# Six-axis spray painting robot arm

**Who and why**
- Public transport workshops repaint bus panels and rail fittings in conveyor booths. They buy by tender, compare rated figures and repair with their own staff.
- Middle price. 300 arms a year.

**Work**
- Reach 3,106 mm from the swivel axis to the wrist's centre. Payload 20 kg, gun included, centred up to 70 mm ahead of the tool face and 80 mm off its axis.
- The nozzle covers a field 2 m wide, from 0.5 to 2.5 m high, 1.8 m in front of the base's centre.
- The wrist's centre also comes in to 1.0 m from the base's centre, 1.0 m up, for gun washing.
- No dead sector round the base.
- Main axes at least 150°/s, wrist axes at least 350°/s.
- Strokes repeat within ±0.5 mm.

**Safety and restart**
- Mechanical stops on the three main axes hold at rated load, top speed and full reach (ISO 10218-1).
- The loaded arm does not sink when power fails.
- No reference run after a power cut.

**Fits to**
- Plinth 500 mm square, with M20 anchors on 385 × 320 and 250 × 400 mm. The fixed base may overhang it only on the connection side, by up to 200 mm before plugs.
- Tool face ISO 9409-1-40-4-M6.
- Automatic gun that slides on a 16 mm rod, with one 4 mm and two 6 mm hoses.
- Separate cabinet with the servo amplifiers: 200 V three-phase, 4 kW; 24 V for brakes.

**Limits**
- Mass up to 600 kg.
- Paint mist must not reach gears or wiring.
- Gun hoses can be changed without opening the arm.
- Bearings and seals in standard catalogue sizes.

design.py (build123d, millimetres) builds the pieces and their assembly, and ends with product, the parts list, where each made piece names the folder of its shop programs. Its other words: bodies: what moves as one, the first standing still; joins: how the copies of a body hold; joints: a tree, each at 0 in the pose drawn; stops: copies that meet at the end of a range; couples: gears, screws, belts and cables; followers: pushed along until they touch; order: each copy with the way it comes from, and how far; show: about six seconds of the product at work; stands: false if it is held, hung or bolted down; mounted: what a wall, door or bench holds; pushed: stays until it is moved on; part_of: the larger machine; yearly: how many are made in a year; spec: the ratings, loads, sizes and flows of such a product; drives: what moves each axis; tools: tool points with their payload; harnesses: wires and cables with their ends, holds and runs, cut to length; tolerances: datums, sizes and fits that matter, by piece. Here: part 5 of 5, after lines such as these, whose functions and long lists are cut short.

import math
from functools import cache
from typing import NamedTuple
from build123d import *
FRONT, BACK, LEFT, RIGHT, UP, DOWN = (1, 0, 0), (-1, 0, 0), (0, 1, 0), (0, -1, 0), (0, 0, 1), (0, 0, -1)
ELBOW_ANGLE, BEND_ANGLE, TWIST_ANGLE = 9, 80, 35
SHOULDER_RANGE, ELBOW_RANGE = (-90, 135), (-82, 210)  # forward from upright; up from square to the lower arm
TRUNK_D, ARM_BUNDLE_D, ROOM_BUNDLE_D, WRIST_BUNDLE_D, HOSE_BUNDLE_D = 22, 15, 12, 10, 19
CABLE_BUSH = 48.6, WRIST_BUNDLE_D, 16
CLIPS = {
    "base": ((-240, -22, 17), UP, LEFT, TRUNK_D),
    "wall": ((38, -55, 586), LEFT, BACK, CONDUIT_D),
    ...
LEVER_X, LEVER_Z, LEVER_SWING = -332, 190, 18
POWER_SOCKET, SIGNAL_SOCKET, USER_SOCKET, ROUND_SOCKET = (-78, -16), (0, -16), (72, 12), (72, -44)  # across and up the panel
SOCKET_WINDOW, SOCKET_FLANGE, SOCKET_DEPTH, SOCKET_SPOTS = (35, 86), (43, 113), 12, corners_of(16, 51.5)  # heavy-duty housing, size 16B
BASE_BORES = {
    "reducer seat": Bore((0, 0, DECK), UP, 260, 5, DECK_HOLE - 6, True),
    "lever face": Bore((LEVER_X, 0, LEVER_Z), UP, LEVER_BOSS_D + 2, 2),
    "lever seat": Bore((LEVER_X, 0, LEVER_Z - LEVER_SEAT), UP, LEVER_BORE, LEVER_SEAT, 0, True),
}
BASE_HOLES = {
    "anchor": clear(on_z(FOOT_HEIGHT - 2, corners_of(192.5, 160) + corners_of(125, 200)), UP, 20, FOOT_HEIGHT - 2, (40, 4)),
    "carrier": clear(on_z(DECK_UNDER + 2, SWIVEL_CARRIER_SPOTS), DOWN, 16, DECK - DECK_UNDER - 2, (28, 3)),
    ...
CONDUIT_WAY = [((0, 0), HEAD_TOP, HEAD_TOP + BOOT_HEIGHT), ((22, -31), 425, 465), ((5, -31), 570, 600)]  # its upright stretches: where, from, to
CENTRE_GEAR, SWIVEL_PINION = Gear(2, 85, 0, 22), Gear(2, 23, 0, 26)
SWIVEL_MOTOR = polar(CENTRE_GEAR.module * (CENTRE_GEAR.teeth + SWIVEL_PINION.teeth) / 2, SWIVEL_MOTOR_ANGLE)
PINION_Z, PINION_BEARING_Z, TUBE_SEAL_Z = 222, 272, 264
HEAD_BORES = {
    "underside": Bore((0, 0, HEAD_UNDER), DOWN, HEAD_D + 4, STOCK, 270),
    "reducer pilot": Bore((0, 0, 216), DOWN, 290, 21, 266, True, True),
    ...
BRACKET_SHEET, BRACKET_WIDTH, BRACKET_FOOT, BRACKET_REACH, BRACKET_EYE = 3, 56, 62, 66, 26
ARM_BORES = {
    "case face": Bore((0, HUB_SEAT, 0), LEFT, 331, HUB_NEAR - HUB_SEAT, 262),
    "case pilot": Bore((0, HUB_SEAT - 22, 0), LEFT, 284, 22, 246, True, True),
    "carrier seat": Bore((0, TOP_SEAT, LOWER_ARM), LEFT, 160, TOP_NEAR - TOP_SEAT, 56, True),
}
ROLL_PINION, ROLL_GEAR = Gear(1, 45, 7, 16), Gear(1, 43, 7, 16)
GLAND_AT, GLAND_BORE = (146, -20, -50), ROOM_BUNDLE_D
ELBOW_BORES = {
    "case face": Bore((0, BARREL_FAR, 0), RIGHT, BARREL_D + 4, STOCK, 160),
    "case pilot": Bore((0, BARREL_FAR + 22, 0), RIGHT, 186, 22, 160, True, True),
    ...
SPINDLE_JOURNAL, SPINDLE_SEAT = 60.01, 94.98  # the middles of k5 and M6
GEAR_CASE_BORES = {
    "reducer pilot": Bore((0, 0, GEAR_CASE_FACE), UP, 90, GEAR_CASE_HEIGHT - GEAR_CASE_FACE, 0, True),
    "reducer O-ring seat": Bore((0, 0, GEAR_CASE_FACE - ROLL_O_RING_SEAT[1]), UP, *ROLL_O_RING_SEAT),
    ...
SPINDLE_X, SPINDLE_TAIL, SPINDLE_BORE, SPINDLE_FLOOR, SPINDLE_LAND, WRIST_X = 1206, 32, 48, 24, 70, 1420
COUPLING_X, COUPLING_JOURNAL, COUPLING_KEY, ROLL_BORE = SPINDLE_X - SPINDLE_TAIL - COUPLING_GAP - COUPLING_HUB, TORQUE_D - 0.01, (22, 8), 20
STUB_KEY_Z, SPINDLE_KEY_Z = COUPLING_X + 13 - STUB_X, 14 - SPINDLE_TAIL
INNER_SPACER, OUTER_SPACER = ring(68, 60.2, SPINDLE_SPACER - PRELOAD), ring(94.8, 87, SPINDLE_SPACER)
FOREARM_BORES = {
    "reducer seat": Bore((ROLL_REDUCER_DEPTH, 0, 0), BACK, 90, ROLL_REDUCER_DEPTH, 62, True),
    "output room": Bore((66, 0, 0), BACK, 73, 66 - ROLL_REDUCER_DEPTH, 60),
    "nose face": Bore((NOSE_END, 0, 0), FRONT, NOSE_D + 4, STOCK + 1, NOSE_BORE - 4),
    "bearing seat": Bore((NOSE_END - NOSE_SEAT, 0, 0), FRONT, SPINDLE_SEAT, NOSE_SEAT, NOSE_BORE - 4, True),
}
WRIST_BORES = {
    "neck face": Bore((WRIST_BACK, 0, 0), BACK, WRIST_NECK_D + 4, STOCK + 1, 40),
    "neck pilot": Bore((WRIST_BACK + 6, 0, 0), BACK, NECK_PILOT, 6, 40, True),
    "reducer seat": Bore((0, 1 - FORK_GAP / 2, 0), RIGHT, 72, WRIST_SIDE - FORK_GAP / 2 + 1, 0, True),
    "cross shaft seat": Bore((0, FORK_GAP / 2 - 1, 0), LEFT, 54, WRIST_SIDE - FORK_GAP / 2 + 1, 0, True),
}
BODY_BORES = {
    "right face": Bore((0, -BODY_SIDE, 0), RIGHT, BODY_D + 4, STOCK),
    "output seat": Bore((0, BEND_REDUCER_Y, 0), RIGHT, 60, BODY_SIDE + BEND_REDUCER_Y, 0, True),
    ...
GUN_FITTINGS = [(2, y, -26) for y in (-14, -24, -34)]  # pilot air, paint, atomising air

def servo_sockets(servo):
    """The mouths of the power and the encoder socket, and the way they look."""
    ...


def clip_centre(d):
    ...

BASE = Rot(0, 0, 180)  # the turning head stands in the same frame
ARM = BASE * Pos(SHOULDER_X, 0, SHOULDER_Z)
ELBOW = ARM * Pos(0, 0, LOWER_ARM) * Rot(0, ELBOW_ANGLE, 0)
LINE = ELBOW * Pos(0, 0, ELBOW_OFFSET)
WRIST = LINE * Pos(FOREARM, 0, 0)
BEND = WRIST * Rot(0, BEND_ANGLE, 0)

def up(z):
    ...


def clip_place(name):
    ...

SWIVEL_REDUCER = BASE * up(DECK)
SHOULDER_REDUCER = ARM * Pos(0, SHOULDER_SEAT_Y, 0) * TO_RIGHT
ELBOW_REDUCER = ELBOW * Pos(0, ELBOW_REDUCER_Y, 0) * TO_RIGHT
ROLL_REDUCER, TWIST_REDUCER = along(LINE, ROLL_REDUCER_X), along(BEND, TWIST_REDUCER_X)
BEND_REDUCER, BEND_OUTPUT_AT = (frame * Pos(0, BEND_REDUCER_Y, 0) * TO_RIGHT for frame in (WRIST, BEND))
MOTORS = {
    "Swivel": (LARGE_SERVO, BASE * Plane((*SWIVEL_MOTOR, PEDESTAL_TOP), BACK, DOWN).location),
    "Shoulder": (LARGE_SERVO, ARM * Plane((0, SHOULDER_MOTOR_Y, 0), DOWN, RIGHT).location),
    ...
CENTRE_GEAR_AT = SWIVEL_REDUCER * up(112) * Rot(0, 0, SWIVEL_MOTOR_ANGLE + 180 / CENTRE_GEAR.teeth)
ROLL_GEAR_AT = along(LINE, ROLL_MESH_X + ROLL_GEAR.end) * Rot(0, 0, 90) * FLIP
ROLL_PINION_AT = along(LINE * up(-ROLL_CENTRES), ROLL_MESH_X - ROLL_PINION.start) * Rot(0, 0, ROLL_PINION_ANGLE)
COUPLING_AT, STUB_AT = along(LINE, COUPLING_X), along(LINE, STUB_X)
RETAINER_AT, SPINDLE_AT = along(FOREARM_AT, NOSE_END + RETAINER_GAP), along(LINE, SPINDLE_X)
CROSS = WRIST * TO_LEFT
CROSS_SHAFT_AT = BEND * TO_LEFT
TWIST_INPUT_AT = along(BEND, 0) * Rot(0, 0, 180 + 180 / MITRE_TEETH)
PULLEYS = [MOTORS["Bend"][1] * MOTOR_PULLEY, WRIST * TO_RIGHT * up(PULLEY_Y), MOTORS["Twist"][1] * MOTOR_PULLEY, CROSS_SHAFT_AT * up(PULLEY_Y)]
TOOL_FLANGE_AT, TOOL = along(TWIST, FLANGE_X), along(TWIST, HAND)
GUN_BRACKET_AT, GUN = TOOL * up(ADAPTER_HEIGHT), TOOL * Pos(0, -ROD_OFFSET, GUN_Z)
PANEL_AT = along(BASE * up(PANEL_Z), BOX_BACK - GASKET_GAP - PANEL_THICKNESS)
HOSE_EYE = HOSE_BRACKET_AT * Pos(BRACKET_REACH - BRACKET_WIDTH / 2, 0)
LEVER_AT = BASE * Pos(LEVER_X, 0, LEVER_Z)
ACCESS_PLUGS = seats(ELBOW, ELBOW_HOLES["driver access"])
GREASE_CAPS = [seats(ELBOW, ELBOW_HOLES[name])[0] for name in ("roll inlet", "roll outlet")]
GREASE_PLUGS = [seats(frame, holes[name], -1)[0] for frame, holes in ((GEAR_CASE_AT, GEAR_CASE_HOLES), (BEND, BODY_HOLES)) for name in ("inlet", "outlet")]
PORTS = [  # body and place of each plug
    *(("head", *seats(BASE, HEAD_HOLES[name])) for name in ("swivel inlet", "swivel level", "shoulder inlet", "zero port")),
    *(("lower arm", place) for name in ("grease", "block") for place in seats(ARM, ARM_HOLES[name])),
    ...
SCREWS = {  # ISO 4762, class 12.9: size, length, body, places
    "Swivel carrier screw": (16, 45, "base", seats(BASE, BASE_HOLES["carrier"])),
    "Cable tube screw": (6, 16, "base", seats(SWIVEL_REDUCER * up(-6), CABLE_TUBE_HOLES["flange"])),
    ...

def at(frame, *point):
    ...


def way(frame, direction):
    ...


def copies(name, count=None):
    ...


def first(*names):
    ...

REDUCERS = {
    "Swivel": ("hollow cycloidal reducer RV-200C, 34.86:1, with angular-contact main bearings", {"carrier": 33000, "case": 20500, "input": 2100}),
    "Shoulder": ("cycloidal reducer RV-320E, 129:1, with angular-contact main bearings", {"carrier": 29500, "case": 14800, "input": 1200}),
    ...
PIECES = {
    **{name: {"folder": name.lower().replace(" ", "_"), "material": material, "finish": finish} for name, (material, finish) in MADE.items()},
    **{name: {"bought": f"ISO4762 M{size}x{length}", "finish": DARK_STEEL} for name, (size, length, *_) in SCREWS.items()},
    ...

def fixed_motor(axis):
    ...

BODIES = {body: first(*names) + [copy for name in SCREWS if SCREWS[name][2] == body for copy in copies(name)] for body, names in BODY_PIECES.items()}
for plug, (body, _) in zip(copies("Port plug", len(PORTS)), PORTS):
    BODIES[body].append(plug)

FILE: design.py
# The faces of the three cycloidal carriers, and the seats of the strain wave units, are sealed with liquid gasket, which is no piece here
JOINS = [
    ["Lever pin-1", "Base-1", "press"],
    ["Torque flange-1", "Torque tube-1", "weld"],
    ["Torque stub-1", "Torque tube-1", "weld"],
    ["Torque stub-1", "Roll coupling-1", "clamp"],  # tightened through the forearm's key port
    ["Roll spindle-1", "Roll coupling-1", "clamp"],
    ["Coupling key-1", "Torque stub-1", "glue"],  # retaining compound, so that it stays while the coupling slides on
    *([copy, "Roll spindle-1", "press"] for copy in copies("Spindle bearing inner ring", 2)),
    *([copy, "Forearm-1", "press"] for copy in copies("Spindle bearing outer ring", 2)),  # they slide in with the nose warmed to 70 C
    ["Neck dowel-1", "Wrist housing-1", "press"],
    ["Bend dowel-1", "Wrist body-1", "press"],  # into the bare body, over an anvil; it slides into the reducer's output, whose bearing takes no press force
    ["Guard tube-1", "Torque flange-1", "glue"],  # retaining compound
    ["Tube lip seal-1", "Turning head-1", "press"],
    ["Spindle lip seal-1", "Bearing retainer-1", "press"],
    ["Guard tube lip seal-1", "Roll gear case-1", "press"],
    ["Cross shaft lip seal-1", "Cross shaft housing-1", "press"],
    ["Cable boot-1", "Turning head-1", "press"],
    ["Trunk conduit-1", "Cable boot-1", "press"],
    ["Trunk bush-1", "Trunk conduit-1", "press"],
    ["Trunk conduit-1", "Conduit clip-1", "clamp"],
    ["Pinion bearing inner ring-1", "Swivel pinion-1", "press"],  # the outer ring floats, and comes out with the motor
    ["Bend bearing inner ring-1", "Cross shaft housing-1", "glue"],  # retaining compound; the outer ring floats
    ["Cable bush-1", "Roll spindle-1", "press"],
    ["Gun rod-1", "Gun bracket-1", "clamp"],
    ["Forearm wrap-1", "Forearm-1", "linked"],  # wound on and taped
    ["Wrist wrap-1", "Wrist housing-1", "linked"],  # wound on and taped
    *([copy, "Cross shaft housing-1", "glue"] for copy in copies("Cross bearing outer ring", 2)),  # retaining compound
    *([copy, "Cross shaft-1", "glue"] for copy in copies("Cross bearing inner ring", 2)),
    *([copy, "Gun adapter-1", "press"] for copy in copies("Tool dowel", 2)),
    *([copy, "Forearm-1", "press"] for copy in copies("Forearm dowel", 2)),
    *([copy, "Connector panel-1", "press"] for copy in copies("Standoff", 4)),
    *([copy, "Elbow housing-1", "press"] for copy in copies("Access plug", 2) + copies("Grease access plug", 2)),
    *([copy, "Lower arm-1", "press"] for copy in copies("Core plug", 4)),
]

FITTING_BORES = {  # each is gauged on the machine, and its finish pass is run again with the cutter's offset corrected
    "Base": BASE_BORES, "Turning head": HEAD_BORES, "Lower arm": ARM_BORES, "Elbow housing": ELBOW_BORES,
    "Forearm": FOREARM_BORES, "Wrist housing": WRIST_BORES, "Wrist body": BODY_BORES, "Roll gear case": GEAR_CASE_BORES,
}
TOLERANCES = {
    name: {"features": [{"at": list(Vector(b.at) + Vector(b.out) * b.depth / 2), "d": b.d, "size": "JS6" if b.d == SPINDLE_SEAT else "H7"} for b in bores.values() if b.fit]}
    for name, bores in FITTING_BORES.items()
}
TOLERANCES["Turning head"]["features"].append({"at": [*SWIVEL_MOTOR, PINION_BEARING_Z + 6], "d": HEAD_BORES["pinion bearing seat"].d, "size": "H7"})
TOLERANCES["Roll spindle"] = {"features": [{"at": [0, 0, 60], "d": SPINDLE_JOURNAL, "size": "js5"}, {"at": [0, 0, SPINDLE_KEY_Z], "d": COUPLING_JOURNAL, "size": "js7"}]}
TOLERANCES["Torque stub"] = {"features": [{"at": [0, 0, STUB_KEY_Z], "d": COUPLING_JOURNAL, "size": "js7"}]}
for name, (outside, inside) in (("Inner spacer", INNER_SPACER), ("Outer spacer", OUTER_SPACER)):
    middle = (outside[0][0] + inside[0][0]) / 2
    TOLERANCES[name] = {"datums": [[middle, 0, 0]], "features": [{"at": [middle, 0, outside[1][1]], "place": 0.005}]}


def hinge(name, on, moves, frame, axis=UP, travel=None, drawn=0):
    joint = {"name": name, "type": "hinge", "on": on, "moves": moves, "at": at(frame), "axis": way(frame, axis)}
    return {**joint, "range": [end - drawn for end in travel]} if travel else joint

JOINTS = [
    hinge("swivel", "base", "head", SWIVEL_REDUCER * up(56), UP, (-180, 180)),
    hinge("shoulder", "head", "lower arm", SHOULDER_REDUCER * up(50), DOWN, SHOULDER_RANGE),
    hinge("elbow", "lower arm", "elbow", ELBOW_REDUCER * up(43), UP, ELBOW_RANGE, -ELBOW_ANGLE),
    hinge("roll", "elbow", "wrist", SPINDLE_AT * up(64), UP, (-190, 190)),
    hinge("bend", "wrist", "hand", WRIST, LEFT, (-140, 140), BEND_ANGLE),
    hinge("twist", "hand", "tool", TOOL_FLANGE_AT, UP, (-360, 360), TWIST_ANGLE),
    hinge("stop lever", "base", "stop lever", LEVER_AT, UP, (-LEVER_SWING, LEVER_SWING)),
    hinge("centre gear", "head", "centre gear", CENTRE_GEAR_AT),
    hinge("roll input", "elbow", "roll input", ROLL_REDUCER),
    hinge("bend input", "wrist", "bend input", BEND_REDUCER),
    hinge("twist input", "hand", "twist input", TWIST_REDUCER),
    hinge("cross shaft", "hand", "cross shaft", CROSS * up(48)),
    *(hinge(f"{axis.lower()} rotor", on, f"{axis.lower()} rotor", MOTORS[axis][1]) for axis, on in zip(MOTORS, ("head", "head", "elbow", "elbow", "wrist", "wrist"))),
]
COUPLES = [
    {"follows": "centre gear", "drive": "swivel", "ratio": -34.86, "between": first("Swivel reducer input", "Swivel reducer carrier"), "unit": True},
    {"follows": "swivel rotor", "drive": "centre gear", "ratio": CENTRE_GEAR.teeth / SWIVEL_PINION.teeth, "between": first("Swivel pinion", "Centre gear")},
    {"follows": "shoulder rotor", "drive": "shoulder", "ratio": 128, "between": first("Shoulder reducer input", "Shoulder reducer case"), "unit": True},
    {"follows": "elbow rotor", "drive": "elbow", "ratio": -121, "between": first("Elbow reducer input", "Elbow reducer carrier"), "unit": True},
    {"follows": "roll input", "drive": "roll", "ratio": -80, "between": first("Roll reducer input", "Roll reducer output"), "unit": True},
    {"follows": "roll rotor", "drive": "roll input", "ratio": -ROLL_GEAR.teeth / ROLL_PINION.teeth, "between": first("Roll pinion", "Roll gear")},
    {"follows": "bend input", "drive": "bend", "ratio": 80, "between": first("Bend reducer input", "Bend reducer output"), "unit": True},
    {"follows": "bend rotor", "drive": "bend input", "between": ["Pulley-1", "Pulley-2"], "belt": "Bend belt-1"},
    {"follows": "twist input", "drive": "twist", "ratio": -50, "between": first("Twist reducer input", "Twist reducer output"), "unit": True},
    {"follows": "cross shaft", "drive": "twist input", "ratio": -1, "between": ["Mitre gear-1", "Mitre gear-2"]},
    {"follows": "twist rotor", "drive": "cross shaft", "between": ["Pulley-3", "Pulley-4"], "belt": "Twist belt-1"},  # the controller adds the bend's own turn of this shaft
]
# In work the amplifiers hold swivel and elbow to half of their drives' full peaks, for the castings' fatigue life
RATINGS = {"Swivel": (1960, 2450, 180), "Shoulder": (3090, 7790, 178), "Elbow": (1180, 1450, 178), "Roll": (44, 96, 400), "Bend": (44, 96, 400), "Twist": (21, 44, 600)}
DRIVES = [
    {"joint": axis.lower(), "by": first(f"{axis} motor stator", f"{axis} motor rotor"), "rated": rated, "peak": peak, "speed": speed, "brake": True}
    | ({"with": "bend"} if axis == "Twist" else {})
    for axis, (rated, peak, speed) in RATINGS.items()
]


def put(names, frame=None, direction=UP, travel=60):
    step = {"put": first(*([names] if isinstance(names, str) else names))}
    return {**step, "from": way(frame, direction), "travel": travel} if frame else step


def screw_in(name, travel=None):
    _, length, _, places = SCREWS[name]
    return put(copies(name), places[0], UP, travel or length + 1)


def group(name, *order):
    return {"group": name, "steps": list(order)}


def whole_motor(axis):
    return fixed_motor(axis) + [f"{axis} motor rotor"]


def reducer(axis):
    return [f"{axis} reducer {part}" for part in REDUCERS[axis][1]]


def bearing(use, k=1):
    return [f"{use} bearing {part} ring-{k}" for part in ("inner", "outer")]


def wrist_motor_group(axis, plate, pulley):
    place = MOTORS[axis][1]
    return group(
        f"{axis.lower()} motor", put(whole_motor(axis)), put(f"Motor plate-{plate}", place, UP, 30), screw_in(f"{axis} motor screw"),
        put(f"Pulley-{pulley}", place, UP, 20), put(f"Pulley set screw-{pulley}", place, BACK, 20),
    )


def plug_ports(body):
    return [put(f"Port plug-{k + 1}", place, UP, 15) for k, (owner, place) in enumerate(PORTS) if owner == body]


def put_by(name, frame, *moves):
    """It comes in round corners; the moves lead from its place outward."""
    return {"put": first(name), "path": [list((frame * Pos(*move)).position - frame.position) for move in moves]}


def put_each(name, places, *numbers):
    return [put(f"{name}-{k}", places[k - 1], UP, 15) for k in numbers]


def pads_on(name, screw, side):
    return [put(copies(name, 2), BASE, side, 50), *(put(copies(screw)[k : k + 2], SCREWS[screw][3][k], UP, 55) for k in (0, 2))]


def anchors_in(name, lift):
    return [put_by(copy, BASE, (0, 0, lift), (0, spot[1], 0)) for copy, spot in zip(copies(name, 8), BASE_HOLES["anchor"].spots)]


def clip_on(copy, name):
    return put(copy, clip_place(name), UP, 20)


ORDER = [
    # The robot is built on an open stand, through which the swivel carrier's screws are tightened from below; it is anchored last, in the booth
    put("Base"), *plug_ports("base"),
    group("cable tube", put("Cable tube"), put("Tube O-ring", BASE, UP, 190)),
    group(
        "swivel reducer", put(reducer("Swivel")), put("Swivel O-ring", BASE, UP, 30), put("Centre gear", BASE, UP, 20), screw_in("Centre gear screw"),
        put("@cable tube", BASE, DOWN, 200), screw_in("Cable tube screw"),
    ),
    group(
        "head", put("Turning head"), put("Tube lip seal", BASE, DOWN, 90), put("@swivel reducer", BASE, DOWN, 120), screw_in("Swivel case screw"),
    ),
    *pads_on("Stop pad", "Swivel pad screw", UP), put("Stop lever", BASE), put("Lever pin", BASE, UP, 80),
    put("@head", BASE, UP, 150), screw_in("Swivel carrier screw"), put("Cable boot", BASE, UP, 20),
    *pads_on("Shoulder stop pad", "Shoulder pad screw", UP),
    group("pinion", put("Swivel pinion"), put(bearing("Pinion"), BASE, DOWN, 70)),
    group("swivel motor", put(whole_motor("Swivel")), put("@pinion", BASE, DOWN, 70), screw_in("Swivel input screw", 180)),
    put("Large motor O-ring-1", BASE, UP, 15), put("@swivel motor", BASE, UP, 240), screw_in("Swivel motor screw"), put_by("Trunk conduit", BASE, (0, 0, 17), (50, 30, 0)),
    put(reducer("Shoulder"), BASE, RIGHT), screw_in("Shoulder carrier screw"), put("Shoulder O-ring", BASE, RIGHT),
    put("Large motor O-ring-2", BASE, LEFT, 15), put(whole_motor("Shoulder"), BASE, LEFT, 80), screw_in("Shoulder motor screw"), screw_in("Shoulder input screw"),
    group("lower arm", put("Lower arm"), screw_in("Arm seat screw")),
    put("@lower arm", BASE, RIGHT, 130), screw_in("Shoulder case screw"),
    put(copies("Core plug", 2), BASE, LEFT, 15), put(["Core plug-3", "Core plug-4"], BASE, RIGHT, 15), *pads_on("Elbow stop pad", "Elbow pad screw", LEFT),
    put("Hose bracket", BASE, BACK, 20), screw_in("Hose bracket screw"), put("Hose grommet", BASE, UP, 20), *plug_ports("head"),
    group("elbow reducer", put(reducer("Elbow")), put("Elbow O-ring", ELBOW, LEFT)),
    group("torque shaft", put("Torque flange"), put("Torque tube", LINE, FRONT, 20), put("Torque stub", LINE, FRONT, 20)),
    group(
        "torque tube", put("@torque shaft"), put("Guard tube", LINE, BACK, 25), put(reducer("Roll"), LINE, BACK, 80), screw_in("Roll output screw"),
        put("Roll gear", LINE, BACK, 40), put("Gear set screw-2", ROLL_GEAR_AT, BACK, 15), put("Coupling key-1", STUB_AT, FRONT, 10),
    ),
    group("roll pinion", put(whole_motor("Roll")), put("Roll pinion", LINE, FRONT, 30), put("Gear set screw-1", ROLL_PINION_AT, BACK, 20)),
    group(
        "roll motor", put("Roll gear case"), put("Guard tube lip seal", LINE, FRONT, 35), put("Roll O-ring-1", LINE, BACK, 10), put("Roll O-ring-2", LINE, FRONT, 10),
        put("@roll pinion", LINE, BACK, 30), screw_in("Roll motor screw"), *put_each("Grease plug", GREASE_PLUGS, 1, 2),
    ),
    group(
        "forearm", put("Forearm"), put(copies("Forearm dowel", 2), LINE, BACK, 20), screw_in("Forearm seat screw"),
        put("@torque tube", LINE, BACK, 1020), put("@roll motor", LINE, BACK, 40), screw_in("Roll case screw"),
    ),
    group(
        "upper arm", put("Elbow housing"), put("@elbow reducer", ELBOW, RIGHT, 80), screw_in("Elbow case screw"),
        put("@forearm", LINE, FRONT, 150), put(copies("Forearm washer", 4), ELBOW, BACK, 320), screw_in("Forearm screw", 320),
        *put_each("Access plug", ACCESS_PLUGS, 1, 2), *put_each("Grease access plug", GREASE_CAPS, 1, 2),
        put("Elbow motor O-ring", ELBOW, LEFT, 15), put(whole_motor("Elbow"), ELBOW, LEFT, 170), screw_in("Elbow motor screw"), screw_in("Elbow input screw"),
        put("Cable gland", ELBOW, DOWN, 20),
    ),
    put("@upper arm", ELBOW, LEFT, 50), screw_in("Elbow carrier screw"), *plug_ports("lower arm"),
    group("retainer", put("Bearing retainer"), put("Spindle lip seal", LINE, BACK, 20)),
    group(
        "spindle", put("Roll spindle"), put("@retainer", LINE, BACK, 140), put(bearing("Spindle", 2), LINE, BACK, 120), put("Inner spacer", LINE, BACK, 100),
        put("Outer spacer", LINE, BACK, 100), put(bearing("Spindle", 1), LINE, BACK, 40), put("Lock nut", LINE, BACK, 20),
        put("Coupling key-2", SPINDLE_AT, FRONT, 10), put("Roll coupling", LINE, BACK, 40), put("Coupling screw-2", LINE, RIGHT, 50),
    ),
    # With the stub's key to the left and the spindle's zero mark on top, the key finds its way and the open hub's seat faces the key port
    put("@spindle", LINE, FRONT, 200), screw_in("Retainer screw"), put("Coupling screw-1", LINE, RIGHT, 80), put("Key port plug", LINE, RIGHT, 15), *plug_ports("elbow"),
    group(
        "cross shaft", put("Cross shaft housing"), put("Cross shaft lip seal", CROSS, DOWN, 20),
        put(bearing("Bend"), CROSS, DOWN, 15), put("Cross shaft", CROSS, DOWN), put(bearing("Cross", 1), CROSS, DOWN, 30), put(bearing("Cross", 2), CROSS, UP, 25),
        put("Cross shaft spacer-1", CROSS, DOWN, 25), put("Shim-1", CROSS, DOWN, 25), put("Cross shaft spacer-2", CROSS, UP, 20), put("Shim-3", CROSS, UP, 20),
        put(copies("Cross shaft key", 2), CROSS_SHAFT_AT, FRONT, 8), put("Mitre gear-1", CROSS, DOWN, 20), put("Mitre washer-1", CROSS, DOWN, 10), screw_in("Cross shaft screw"),
        put("Pulley-4", CROSS, UP, 20), put("Pulley set screw-4", PULLEYS[3], BACK, 20),
    ),
    group(
        "twist reducer", put(reducer("Twist")), put("Shim-2", BEND, BACK, 20), put("Twist input key", TWIST_INPUT_AT, FRONT, 8),
        put("Mitre gear-2", BEND, BACK, 20), put("Mitre washer-2", BEND, BACK, 10), screw_in("Twist input screw"),
    ),
    group("wrist body", put("Wrist body"), put("Bend dowel", WRIST, RIGHT, 15)),
    wrist_motor_group("Bend", 1, 1),
    wrist_motor_group("Twist", 2, 3),
    group(
        "wrist", put("Wrist housing"), put("Neck dowel", WRIST, BACK, 15), put("@wrist body", BEND, FRONT, 110),
        put(reducer("Bend"), WRIST, RIGHT, 40), screw_in("Bend case screw"), put("Clamp ring", WRIST, LEFT, 100), screw_in("Bend output screw"),
        put("@cross shaft", WRIST, LEFT, 55), screw_in("Cross housing screw"), put("@twist reducer", BEND, FRONT, 55), screw_in("Twist case screw"),
        put("Pulley-2", WRIST, RIGHT, 20), put("Pulley set screw-2", PULLEYS[1], BACK, 20),
        *put_each("Grease plug", GREASE_PLUGS, 3, 4), put("Tool flange", TOOL, UP, 20), screw_in("Twist output screw"),
    ),
    # The wrist's harness is drawn through the open spindle; then the split bush and the clip close round it, and the wrist goes on over its plugs
    put("Cable bush", LINE, FRONT, 25), *(put_by(copy, ELBOW, (0, 30, 0), (-100, 0, 0)) for copy in ("Side clip", "Side clip screw")),
    put("@wrist", LINE, FRONT, 20),
    *(put(copy, place, UP, 30) for copy, place in zip(copies("Neck screw"), SCREWS["Neck screw"][3])),
    put("@bend motor", WRIST, RIGHT, 120), screw_in("Bend plate screw"), put("@twist motor", WRIST, LEFT, 120), screw_in("Twist plate screw"),
    {"put": first("Bend belt", "Twist belt"), "in_place": "wound"},  # laid on, and tensioned in the motor plates' slots
    # The robot's harness is laid here; then the split bush and the clips close round it
    put("Earth lock washer", BASE, BACK, 190), screw_in("Earth screw", 190), put("Trunk bush", BASE, UP, 35),
    *({"put": first(copy), "path": [[0, 0, 30], [200, 0, 0]]} for copy in ("Trunk clip", "Base clip screw")),
    put("Conduit clip", BASE, UP, 200), screw_in("Wall clip screw"), clip_on("Trunk clip-3", "rim"), screw_in("Rim clip screw"),
    clip_on("Trunk clip-2", "post"), put("Head clip screw-1", BASE, UP, 15), clip_on("Hose clip-1", "shelf"), put_by("Head clip screw-2", BASE, (0, 0, 40), (0, -100, 0)),
    clip_on(["Harness clip-2", "Harness clip-3", "Hose clip-2", "Hose clip-3"], "waist"), screw_in("Arm clip screw"), clip_on("Harness clip-5", "root"), screw_in("Root clip screw"),
    put("Wrist lead clip", ELBOW, BACK, 280), screw_in("Wrist lead clip screw", 280), clip_on("Hose clip-4", "crest"), screw_in("Crest clip screw"),
    clip_on("Harness clip-4", "barrel"), screw_in("Elbow clip screw"), clip_on("Hose clip-5", "wrist"), screw_in("Wrist clip screw"),
    clip_on(["Hose clip-6", "Hose clip-7"], "tube"), screw_in("Forearm clip screw"),
    group(
        "panel", put("Connector panel"), put(copies("Standoff", 4), PANEL_AT, DOWN, 15),
        put(["Power socket", "Encoder socket", *copies("Option port cap", 2), *copies("Air inlet", 2)], PANEL_AT, DOWN, 20), screw_in("Socket screw"),
        put(copies("Air inlet nut", 2), PANEL_AT, UP, 20), put("Backup board", PANEL_AT, UP, 20), screw_in("Board screw"), put("Panel gasket", PANEL_AT, UP, 40),
    ),
    put("@panel", BASE, BACK), screw_in("Panel screw"),
    put("Cable guard", BASE, LEFT, 90), screw_in("Guard screw"), clip_on("Harness clip-1", "guard"), screw_in("Guard clip screw"),
    put("Rear gasket", ELBOW, BACK, 20), put("Rear cover", ELBOW, BACK, 20), screw_in("Rear cover screw"),
    put("Chin gasket", ELBOW, LEFT, 20), put("Chin cover", ELBOW, LEFT, 20), screw_in("Chin cover screw"),
    put("Wrist gasket-1", WRIST, LEFT, 30), put("Wrist cover-1", WRIST, LEFT, 30), screw_in("Left cover screw"),
    put("Wrist gasket-2", WRIST, RIGHT, 30), put("Wrist cover-2", WRIST, RIGHT, 30), screw_in("Right cover screw"),
    group("adapter", put("Gun adapter"), put("Tool dowel-1", TOOL, DOWN, 15), put("Tool dowel-2", TOOL, UP, 15)),
    put("@adapter", TOOL, UP, 20), put("Gun bracket", TOOL, UP, 20), screw_in("Gun bracket screw"), put("Gun rod", TOOL, UP, 50), screw_in("Rod clamp screw"),
    put("Spray gun", TOOL, UP, 60), put("Gun set screw", GUN, LEFT, 15),
    {"put": first("Forearm wrap", "Wrist wrap"), "in_place": "wound"},
    *anchors_in("Anchor washer", 20), *anchors_in("Anchor screw", 50),
]

# ---------------------------------------------------------------- wiring
#
# The cabinet is left out. Its stop button opens the contactor of the amplifiers and drops the brake supply.
#   200 V three-phase   six servo amplifiers, by the power socket     U, V, W and earth of each motor; 19 A, 29 A, 14 A, 3 x 2 A at rated torque (peaks 2.5 x, but 1.25 x on swivel and elbow)
#   earth               the cabinet's bar, by the power socket        one core to each motor's frame, and one to a screw in the base
#   24 V, 4 A           brake relays, by the encoder socket           one pair to each brake, which holds when dead
#   5 V, 1 A            amplifiers' encoder ports, encoder socket     one screened cable to each encoder, with its serial data pair; the screen has a pin at each end
#   3.6 V, 0.2 mA       the cell on the backup board                  one pair to each encoder
#   air and paint       the booth's valves                            three hoses to the gun: pilot air, paint, atomising air

LEADS = {  # gauge and amps of the motor, then of its brake; power and encoder plug
    "Swivel": (10, 19, 20, 1, "M40 6", "M12 8"),
    "Shoulder": (8, 29, 20, 1, "M40 6", "M12 8"),
    "Elbow": (12, 14, 22, 0.5, "M23 6", "M12 8"),
    **dict.fromkeys(("Roll", "Bend", "Twist"), (22, 2, 24, 0.3, "Micro-Fit 2x3", "Micro-Fit 2x4")),
}
WRIST_AXES = ("Bend", "Twist")  # their leads part at two plug pairs behind the elbow's rear cover


def motor_ends(axis):
    servo, place = MOTORS[axis]
    *mouths, out = servo_sockets(servo)
    return {
        f"{axis} {use}": {
            "on": f"{axis} motor {part}-1", "by": plug, "at": at(place, *mouth), "out": way(place, out), "row": way(place, UP),
            "fitted_in_place": True, "keyed": "by the lead's length and its axis label",
        } | ({"exit": way(BASE, DOWN)} if (axis, use) == ("Shoulder", "power") else {})
        for use, part, plug, mouth in zip(("power", "signal"), ("brake", "encoder"), LEADS[axis][4:], mouths)
    }


def panel_end(socket, spot, pins, amps):
    return {
        "on": "Connector panel-1", "drawn": socket, "by": f"heavy-duty {pins}", "amps": amps, "keyed": "by coding pins",
        "at": at(PANEL_AT, *spot, SOCKET_DEPTH), "out": way(PANEL_AT, UP),
    }


def inline_ends(other, out):
    return {
        name: {"by": plug, "mates": f"{other}.{name}", "body": "elbow", "at": at(ELBOW, 60, y, 218), "out": way(ELBOW, out), "row": way(ELBOW, UP), "fitted_in_place": other == "Wrist"}
        for name, plug, y in (("wrist power", "Micro-Fit 2x6", -88), ("wrist signal", "Micro-Fit 2x7", -72))
    }


def pin(axis, use, number, inline):
    """A pin of a motor's plug, or the pin that stands for it in the wrist's plug pair."""
    if inline and axis in WRIST_AXES:
        return f"wrist {use}", str(number + WRIST_AXES.index(axis) * (6 if use == "power" else 7))
    return f"{axis} {use}", str(number)


def motor_wires(axis, in_wrist=False):
    k, (gauge, amps, brake_gauge, brake_amps) = list(LEADS).index(axis), LEADS[axis][:4]
    heavy, light = (f"AWG{size} PTFE flex 600 V" for size in (gauge, brake_gauge))
    cores = [  # net, its pin in the base, its plug and pin at the motor, wire, amps
        *((f"{axis} {net}", f"power.{4 * k + n}", "power", n, f"{heavy} {colour}", amps) for n, net, colour in ((1, "U", "red"), (2, "V", "white"), (3, "W", "blue"))),
        ("PE", f"power.{4 * k + 4}", "power", 4, f"{heavy} green-yellow", 0),
        (f"{axis} BRAKE+", f"signal.{37 + 2 * k}", "power", 5, f"{light} brown", brake_amps),
        (f"{axis} BRAKE-", f"signal.{38 + 2 * k}", "power", 6, f"{light} black", brake_amps),
        (f"BAT{k + 1}", f"cell.{2 * k + 1}", "signal", 5, "AWG26 flex orange", 0.001),
        ("GND", f"cell.{2 * k + 2}", "signal", 6, "AWG26 flex grey", 0.001),
    ]
    return [
        [net, ".".join(pin(axis, use, n, True)) if in_wrist else source, ".".join(pin(axis, use, n, not in_wrist)), wire, load]
        for net, source, use, n, wire, load in cores
    ]


def encoder_cable(axis, in_wrist=False):
    k = list(LEADS).index(axis)
    cores = (1, "+5V", "red 0.34 mm2", 0.15), (2, "0V", "black 0.34 mm2", 0.15), (3, "DATA+", "blue", 0.02), (4, "DATA-", "white", 0.02), (7, "SCREEN", "clear", 0)
    starts = [pin(axis, "signal", core[0], True) if in_wrist else ("signal", str(5 * k + j)) for j, core in enumerate(cores, 1)]
    ends = [pin(axis, "signal", core[0], not in_wrist) for core in cores]
    return {
        "kind": "5x0.14 screened robot cable", "d": 4.8, "from": starts[0][0], "to": ends[0][0],  # two twisted pairs and the screen's drain wire
        "cores": [[f"{axis} {net}", start[1], end[1], colour, amps] for (_, net, colour, amps), start, end in zip(cores, starts, ends)],
    }


def hold(frame, point, direction, **by):
    return {**by, "at": at(frame, *point), "along": way(frame, direction)}


def clipped(**clips_by_place):
    return {name: hold(clip_place(name), clip_centre(CLIPS[name][3]), LEFT, by=copy) for name, copy in clips_by_place.items()}


def run(*via, cover="sleeve"):
    """Ends, holds, free lengths, and (frame, x, y, z) points that the fitter leads it by."""
    via = [at(*item) if isinstance(item, tuple) else item for item in via]
    return {"via": via, "cover": cover} if cover else via


ROBOT_HARNESS = {
    "name": "Robot",
    "after": "Twist belt-1",
    "ends": {
        "power": panel_end("Power socket-1", POWER_SOCKET, 25, 40),
        "signal": panel_end("Encoder socket-1", SIGNAL_SOCKET, 48, 10),
        "earth": {"on": "Base-1", "by": "ring M6", "at": at(BASE, *BASE_HOLES["earth"].spots[0]), "out": way(BASE, UP), "row": way(BASE, BACK)},
        "cell": {"board": "Backup board-1", "ref": "J1"},
        **{name: end for axis in LEADS if axis not in WRIST_AXES for name, end in motor_ends(axis).items()},
        **inline_ends("Wrist", FRONT),
    },
    "holds": {
        **clipped(base="Trunk clip-1", post="Trunk clip-2", rim="Trunk clip-3", wall="Trunk bush-1", room="Wrist lead clip-1"),
        **clipped(guard="Harness clip-1", root="Harness clip-5", waist="Harness clip-2", upper="Harness clip-3", barrel="Harness clip-4"),
        "swivel fork": hold(BASE, (-200, -100, 560), UP),
        "shoulder fork": hold(BASE, (-40, 182, 340), FRONT),
        "elbow fork": hold(ELBOW, (-90, 35, -136), (0.15, 1, -0.5)),
        "gland": hold(ELBOW * Pos(GLAND_AT), (0, 0, -13), UP, by="Cable gland-1"),
    },
    "runs": [
        run("power", 205, (BASE, -300, -45, 52), "base"),
        run("power", 240, (BASE, -320, -80, 100), (BASE, -240, -65, 140), "earth", cover=None),
        run("signal", 188, "base"),
        run("cell", 215, (BASE, -310, 45, 90), "base"),
        # in the cable tube and the conduit the wires lie loose and greased, so that each twists by itself; the sleeve begins in the conduit's bush
        run("base", 770, (BASE, -110, 0, 30), (BASE, -25, 0, 55), (BASE, 0, 0, 130), *((BASE, *spot, z) for spot, _, z in CONDUIT_WAY[:2]), "wall", cover=None),
        run("wall", 215, (BASE, -34, -45, 645), "rim"),
        run("rim", 240, (BASE, -80, -38, 395), "post"),
        run("post", 275, (BASE, -215, -60, 400), "swivel fork"),
        run("swivel fork", 105, (BASE, -200, -90, 620), "Swivel power"),
        run("swivel fork", 195, (BASE, -170, -70, 655), "Swivel signal"),
        run("post", 380, (BASE, -200, 0, 348), (BASE, -195, 80, 335), (BASE, -125, 185, 335), "shoulder fork"),
        run("shoulder fork", 150, (BASE, 25, 150, 340), "Shoulder power"),
        run("shoulder fork", 220, (BASE, 15, 185, 380), (BASE, 35, 180, 460), "Shoulder signal"),
        run("post", 160, (BASE, -240, -10, 350), "guard"),
        # the shoulder's loop is held on the guard and at the arm's root, so that it hangs clear of the swivel's stop
        run("guard", 760, (BASE, -250, -140, 430), (BASE, -150, -250, 410), (BASE, 10, -290, 440), (BASE, 125, -280, 570), "root"),
        run("root", 335, (ARM, -70, -252, 265), (ARM, -112, -225, 305), (ARM, -115, -188, 360), "waist"),
        run("waist", 353, "upper"),
        # this loop is cut for the elbow's whole range, so it stands well out behind the arm
        run("upper", 700, (ARM, -125, -205, 900), (ARM, -125, -230, 1010), (ARM, -115, -235, 1180), (ARM, -110, -190, 1260), (ARM, -135, -130, 1190), "barrel"),
        run("barrel", 135, "elbow fork"),
        run("elbow fork", 90, (ELBOW, -84, 75, -135), "Elbow power"),
        run("elbow fork", 165, (ELBOW, -68, 112, -130), "Elbow signal"),
        run("barrel", 350, (ELBOW, -60, -30, -122), (ELBOW, 50, -15, -135), (ELBOW, 125, -20, -125), "gland"),
        run("gland", 250, (ELBOW, 146, -45, 70), "room"),
        run("room", 165, (ELBOW, 130, -50, 225), "Roll power"),
        run("room", 195, (ELBOW, 115, -50, 235), "Roll signal"),
        run("room", 138, (ELBOW, 135, -78, 222), "wrist power"),
        run("room", 138, (ELBOW, 135, -68, 222), "wrist signal"),
    ],
    "wires": [wire for axis in LEADS for wire in motor_wires(axis)] + [["PE", "power.25", "earth.1", "AWG8 PTFE flex 600 V green-yellow", 0]],
    "cables": [encoder_cable(axis) for axis in LEADS],
}
WRIST_HARNESS = {
    "name": "Wrist",
    "after": "Retainer screw-1",
    "ends": {**inline_ends("Robot", BACK), **{name: end for axis in WRIST_AXES for name, end in motor_ends(axis).items()}},
    "holds": {
        **clipped(side="Side clip-1"),
        "bush": hold(LINE, (WRIST_X - CABLE_BUSH[2] / 2, 0, 0), FRONT, by="Cable bush-1"),
        "bend fork": hold(WRIST, (-258, 24, 36), FRONT),
    },
    "runs": [
        run("wrist power", 78, "side"),
        run("wrist signal", 82, "side"),
        run("side", 1620, (LINE, -75, -48, 0), (LINE, -20, 0, 0), (LINE, 170, 0, 0), (LINE, 700, 0, 0), (LINE, 1260, 0, 0), "bush"),
        run("bush", 125, (WRIST, -318, -12, -30), "Twist power"),
        run("bush", 135, (WRIST, -318, -24, -30), "Twist signal"),
        run("bush", 147, (WRIST, -300, 14, 30), "bend fork"),
        run("bend fork", 79, "Bend power"),
        run("bend fork", 81, "Bend signal"),
    ],
    "wires": [wire for axis in WRIST_AXES for wire in motor_wires(axis, True)],
    "cables": [encoder_cable(axis, True) for axis in WRIST_AXES],
}
MEDIA, CONDUIT = {"pilot air": (4, 2.5), "paint": (6, 4), "atomising air": (6, 4)}, "conduit 14"
HOSE_PACK = {  # beyond the head's clip the hoses hang from the booth's wall, with slack for the swivel
    "name": "Hoses",
    "after": "Gun set screw-1",
    "ends": {
        "booth": {"by": "open", "body": "head", "at": at(clip_place("shelf") * Pos(clip_centre(HOSE_BUNDLE_D)), 0, -90, 0), "out": way(BASE, FRONT)},
        **{name: {"on": "Spray gun-1", "by": "fitting", "at": at(GUN, *spot), "out": way(GUN, BACK)} for name, spot in zip(MEDIA, GUN_FITTINGS)},
    },
    "holds": {
        **clipped(shelf="Hose clip-1", knee="Hose clip-2", neck="Hose clip-3", crest="Hose clip-4", wrist="Hose clip-5", tube="Hose clip-6", middle="Hose clip-7"),
        "eye": hold(HOSE_EYE, (0, 0, BRACKET_SHEET / 2), UP, by="Hose grommet-1"),
        "gun": hold(GUN, (-38, GUN_FITTINGS[1][1], -23.5), BACK, tie="Spray gun-1"),
        "cuff": hold(GUN, (-97, GUN_FITTINGS[1][1], -31), (-1, 0, -0.25)),
    },
    "runs": [
        run("booth", 90, "shelf", cover=CONDUIT),
        run("shelf", 750, (BASE, 50, -245, 315), (BASE, 120, -360, 400), (BASE, 100, -380, 580), (BASE, 5, -250, 700), "eye", cover=CONDUIT),
        run("eye", 164, "knee", cover=CONDUIT),
        run("knee", 353, "neck", cover=CONDUIT),
        run("neck", 1030, (ARM, -105, -235, 950), (ARM, -100, -260, 1120), (ARM, -20, -270, 1300), (ELBOW, 135, -200, 300), "crest", cover=CONDUIT),
        run("crest", 345, (LINE, 215, -20, 116), (LINE, 320, -18, 108), "tube", cover=CONDUIT),
        run("tube", 398, "middle", cover=CONDUIT),
        # the bow beside the forearm gives the slack for the roll, and the loop behind the gun that for bend and twist
        run("middle", 715, (LINE, 1120, -130, 70), (LINE, 1380, -15, 85), "wrist", cover=CONDUIT),
        run("wrist", 1050, (WRIST, -250, -130, 40), (WRIST, -330, -210, -110), (WRIST, -200, -190, -250), "cuff", cover=CONDUIT),
        run("cuff", 60, "gun", cover=None),
        *(run("gun", 40 if name == "paint" else 42, name, cover=None) for name in MEDIA),
    ],
    "cables": [{"kind": f"PU hose {d}x{bore}, red" + ", fluoropolymer lined" * (name == "paint"), "d": d, "from": "booth", "to": name} for name, (d, bore) in MEDIA.items()],
}
HARNESSES = [WRIST_HARNESS, ROBOT_HARNESS, HOSE_PACK]

product = {
    "name": "Six-axis spray painting robot arm",
    "yearly": 300,
    "pieces": PIECES,
    "bodies": BODIES,
    "joins": JOINS,
    "tolerances": TOLERANCES,
    "joints": JOINTS,
    "couples": COUPLES,
    "followers": [{"joint": "stop lever", "between": first("Stop lever", "Turning head"), "pushed": True}],
    "stops": [{"joint": "stop lever", "at": side * LEVER_SWING, "between": ["Stop lever-1", pad]} for side, pad in zip((1, -1), copies("Stop pad", 2))],
    "drives": DRIVES,
    "tools": [{"on": "Tool flange-1", "at": at(TOOL), "payload_kg": 20}],
    "harnesses": HARNESSES,
    "order": ORDER,
    "show": [
        {"move": {"swivel": -35, "shoulder": 15, "elbow": -8, "bend": -22, "twist": -35}, "seconds": 1.2},
        {"move": {"swivel": 35, "twist": 35}, "seconds": 1.4, "steady": True},
        {"move": {"shoulder": 26, "elbow": 6, "bend": -19}, "seconds": 0.4},
        {"move": {"swivel": -35, "twist": -35}, "seconds": 1.4, "steady": True},
        {"move": {"shoulder": 10, "elbow": -25, "roll": 40, "bend": -145, "twist": 90}, "seconds": 1},
        {"move": {"swivel": 30, "roll": -40}, "seconds": 1.2, "steady": True},
        {"move": {"swivel": 0, "shoulder": 0, "elbow": 0, "roll": 0, "bend": 0, "twist": 0}, "seconds": 1.2},
    ],
    "stands": False,
    "mounted": ["Base-1"],
    "part_of": "painting line",
    "spec": {"grams": 495000, "volts": 200, "watts": 4000, "mates": [["Tool flange-1", "PCD 40"]]},
}
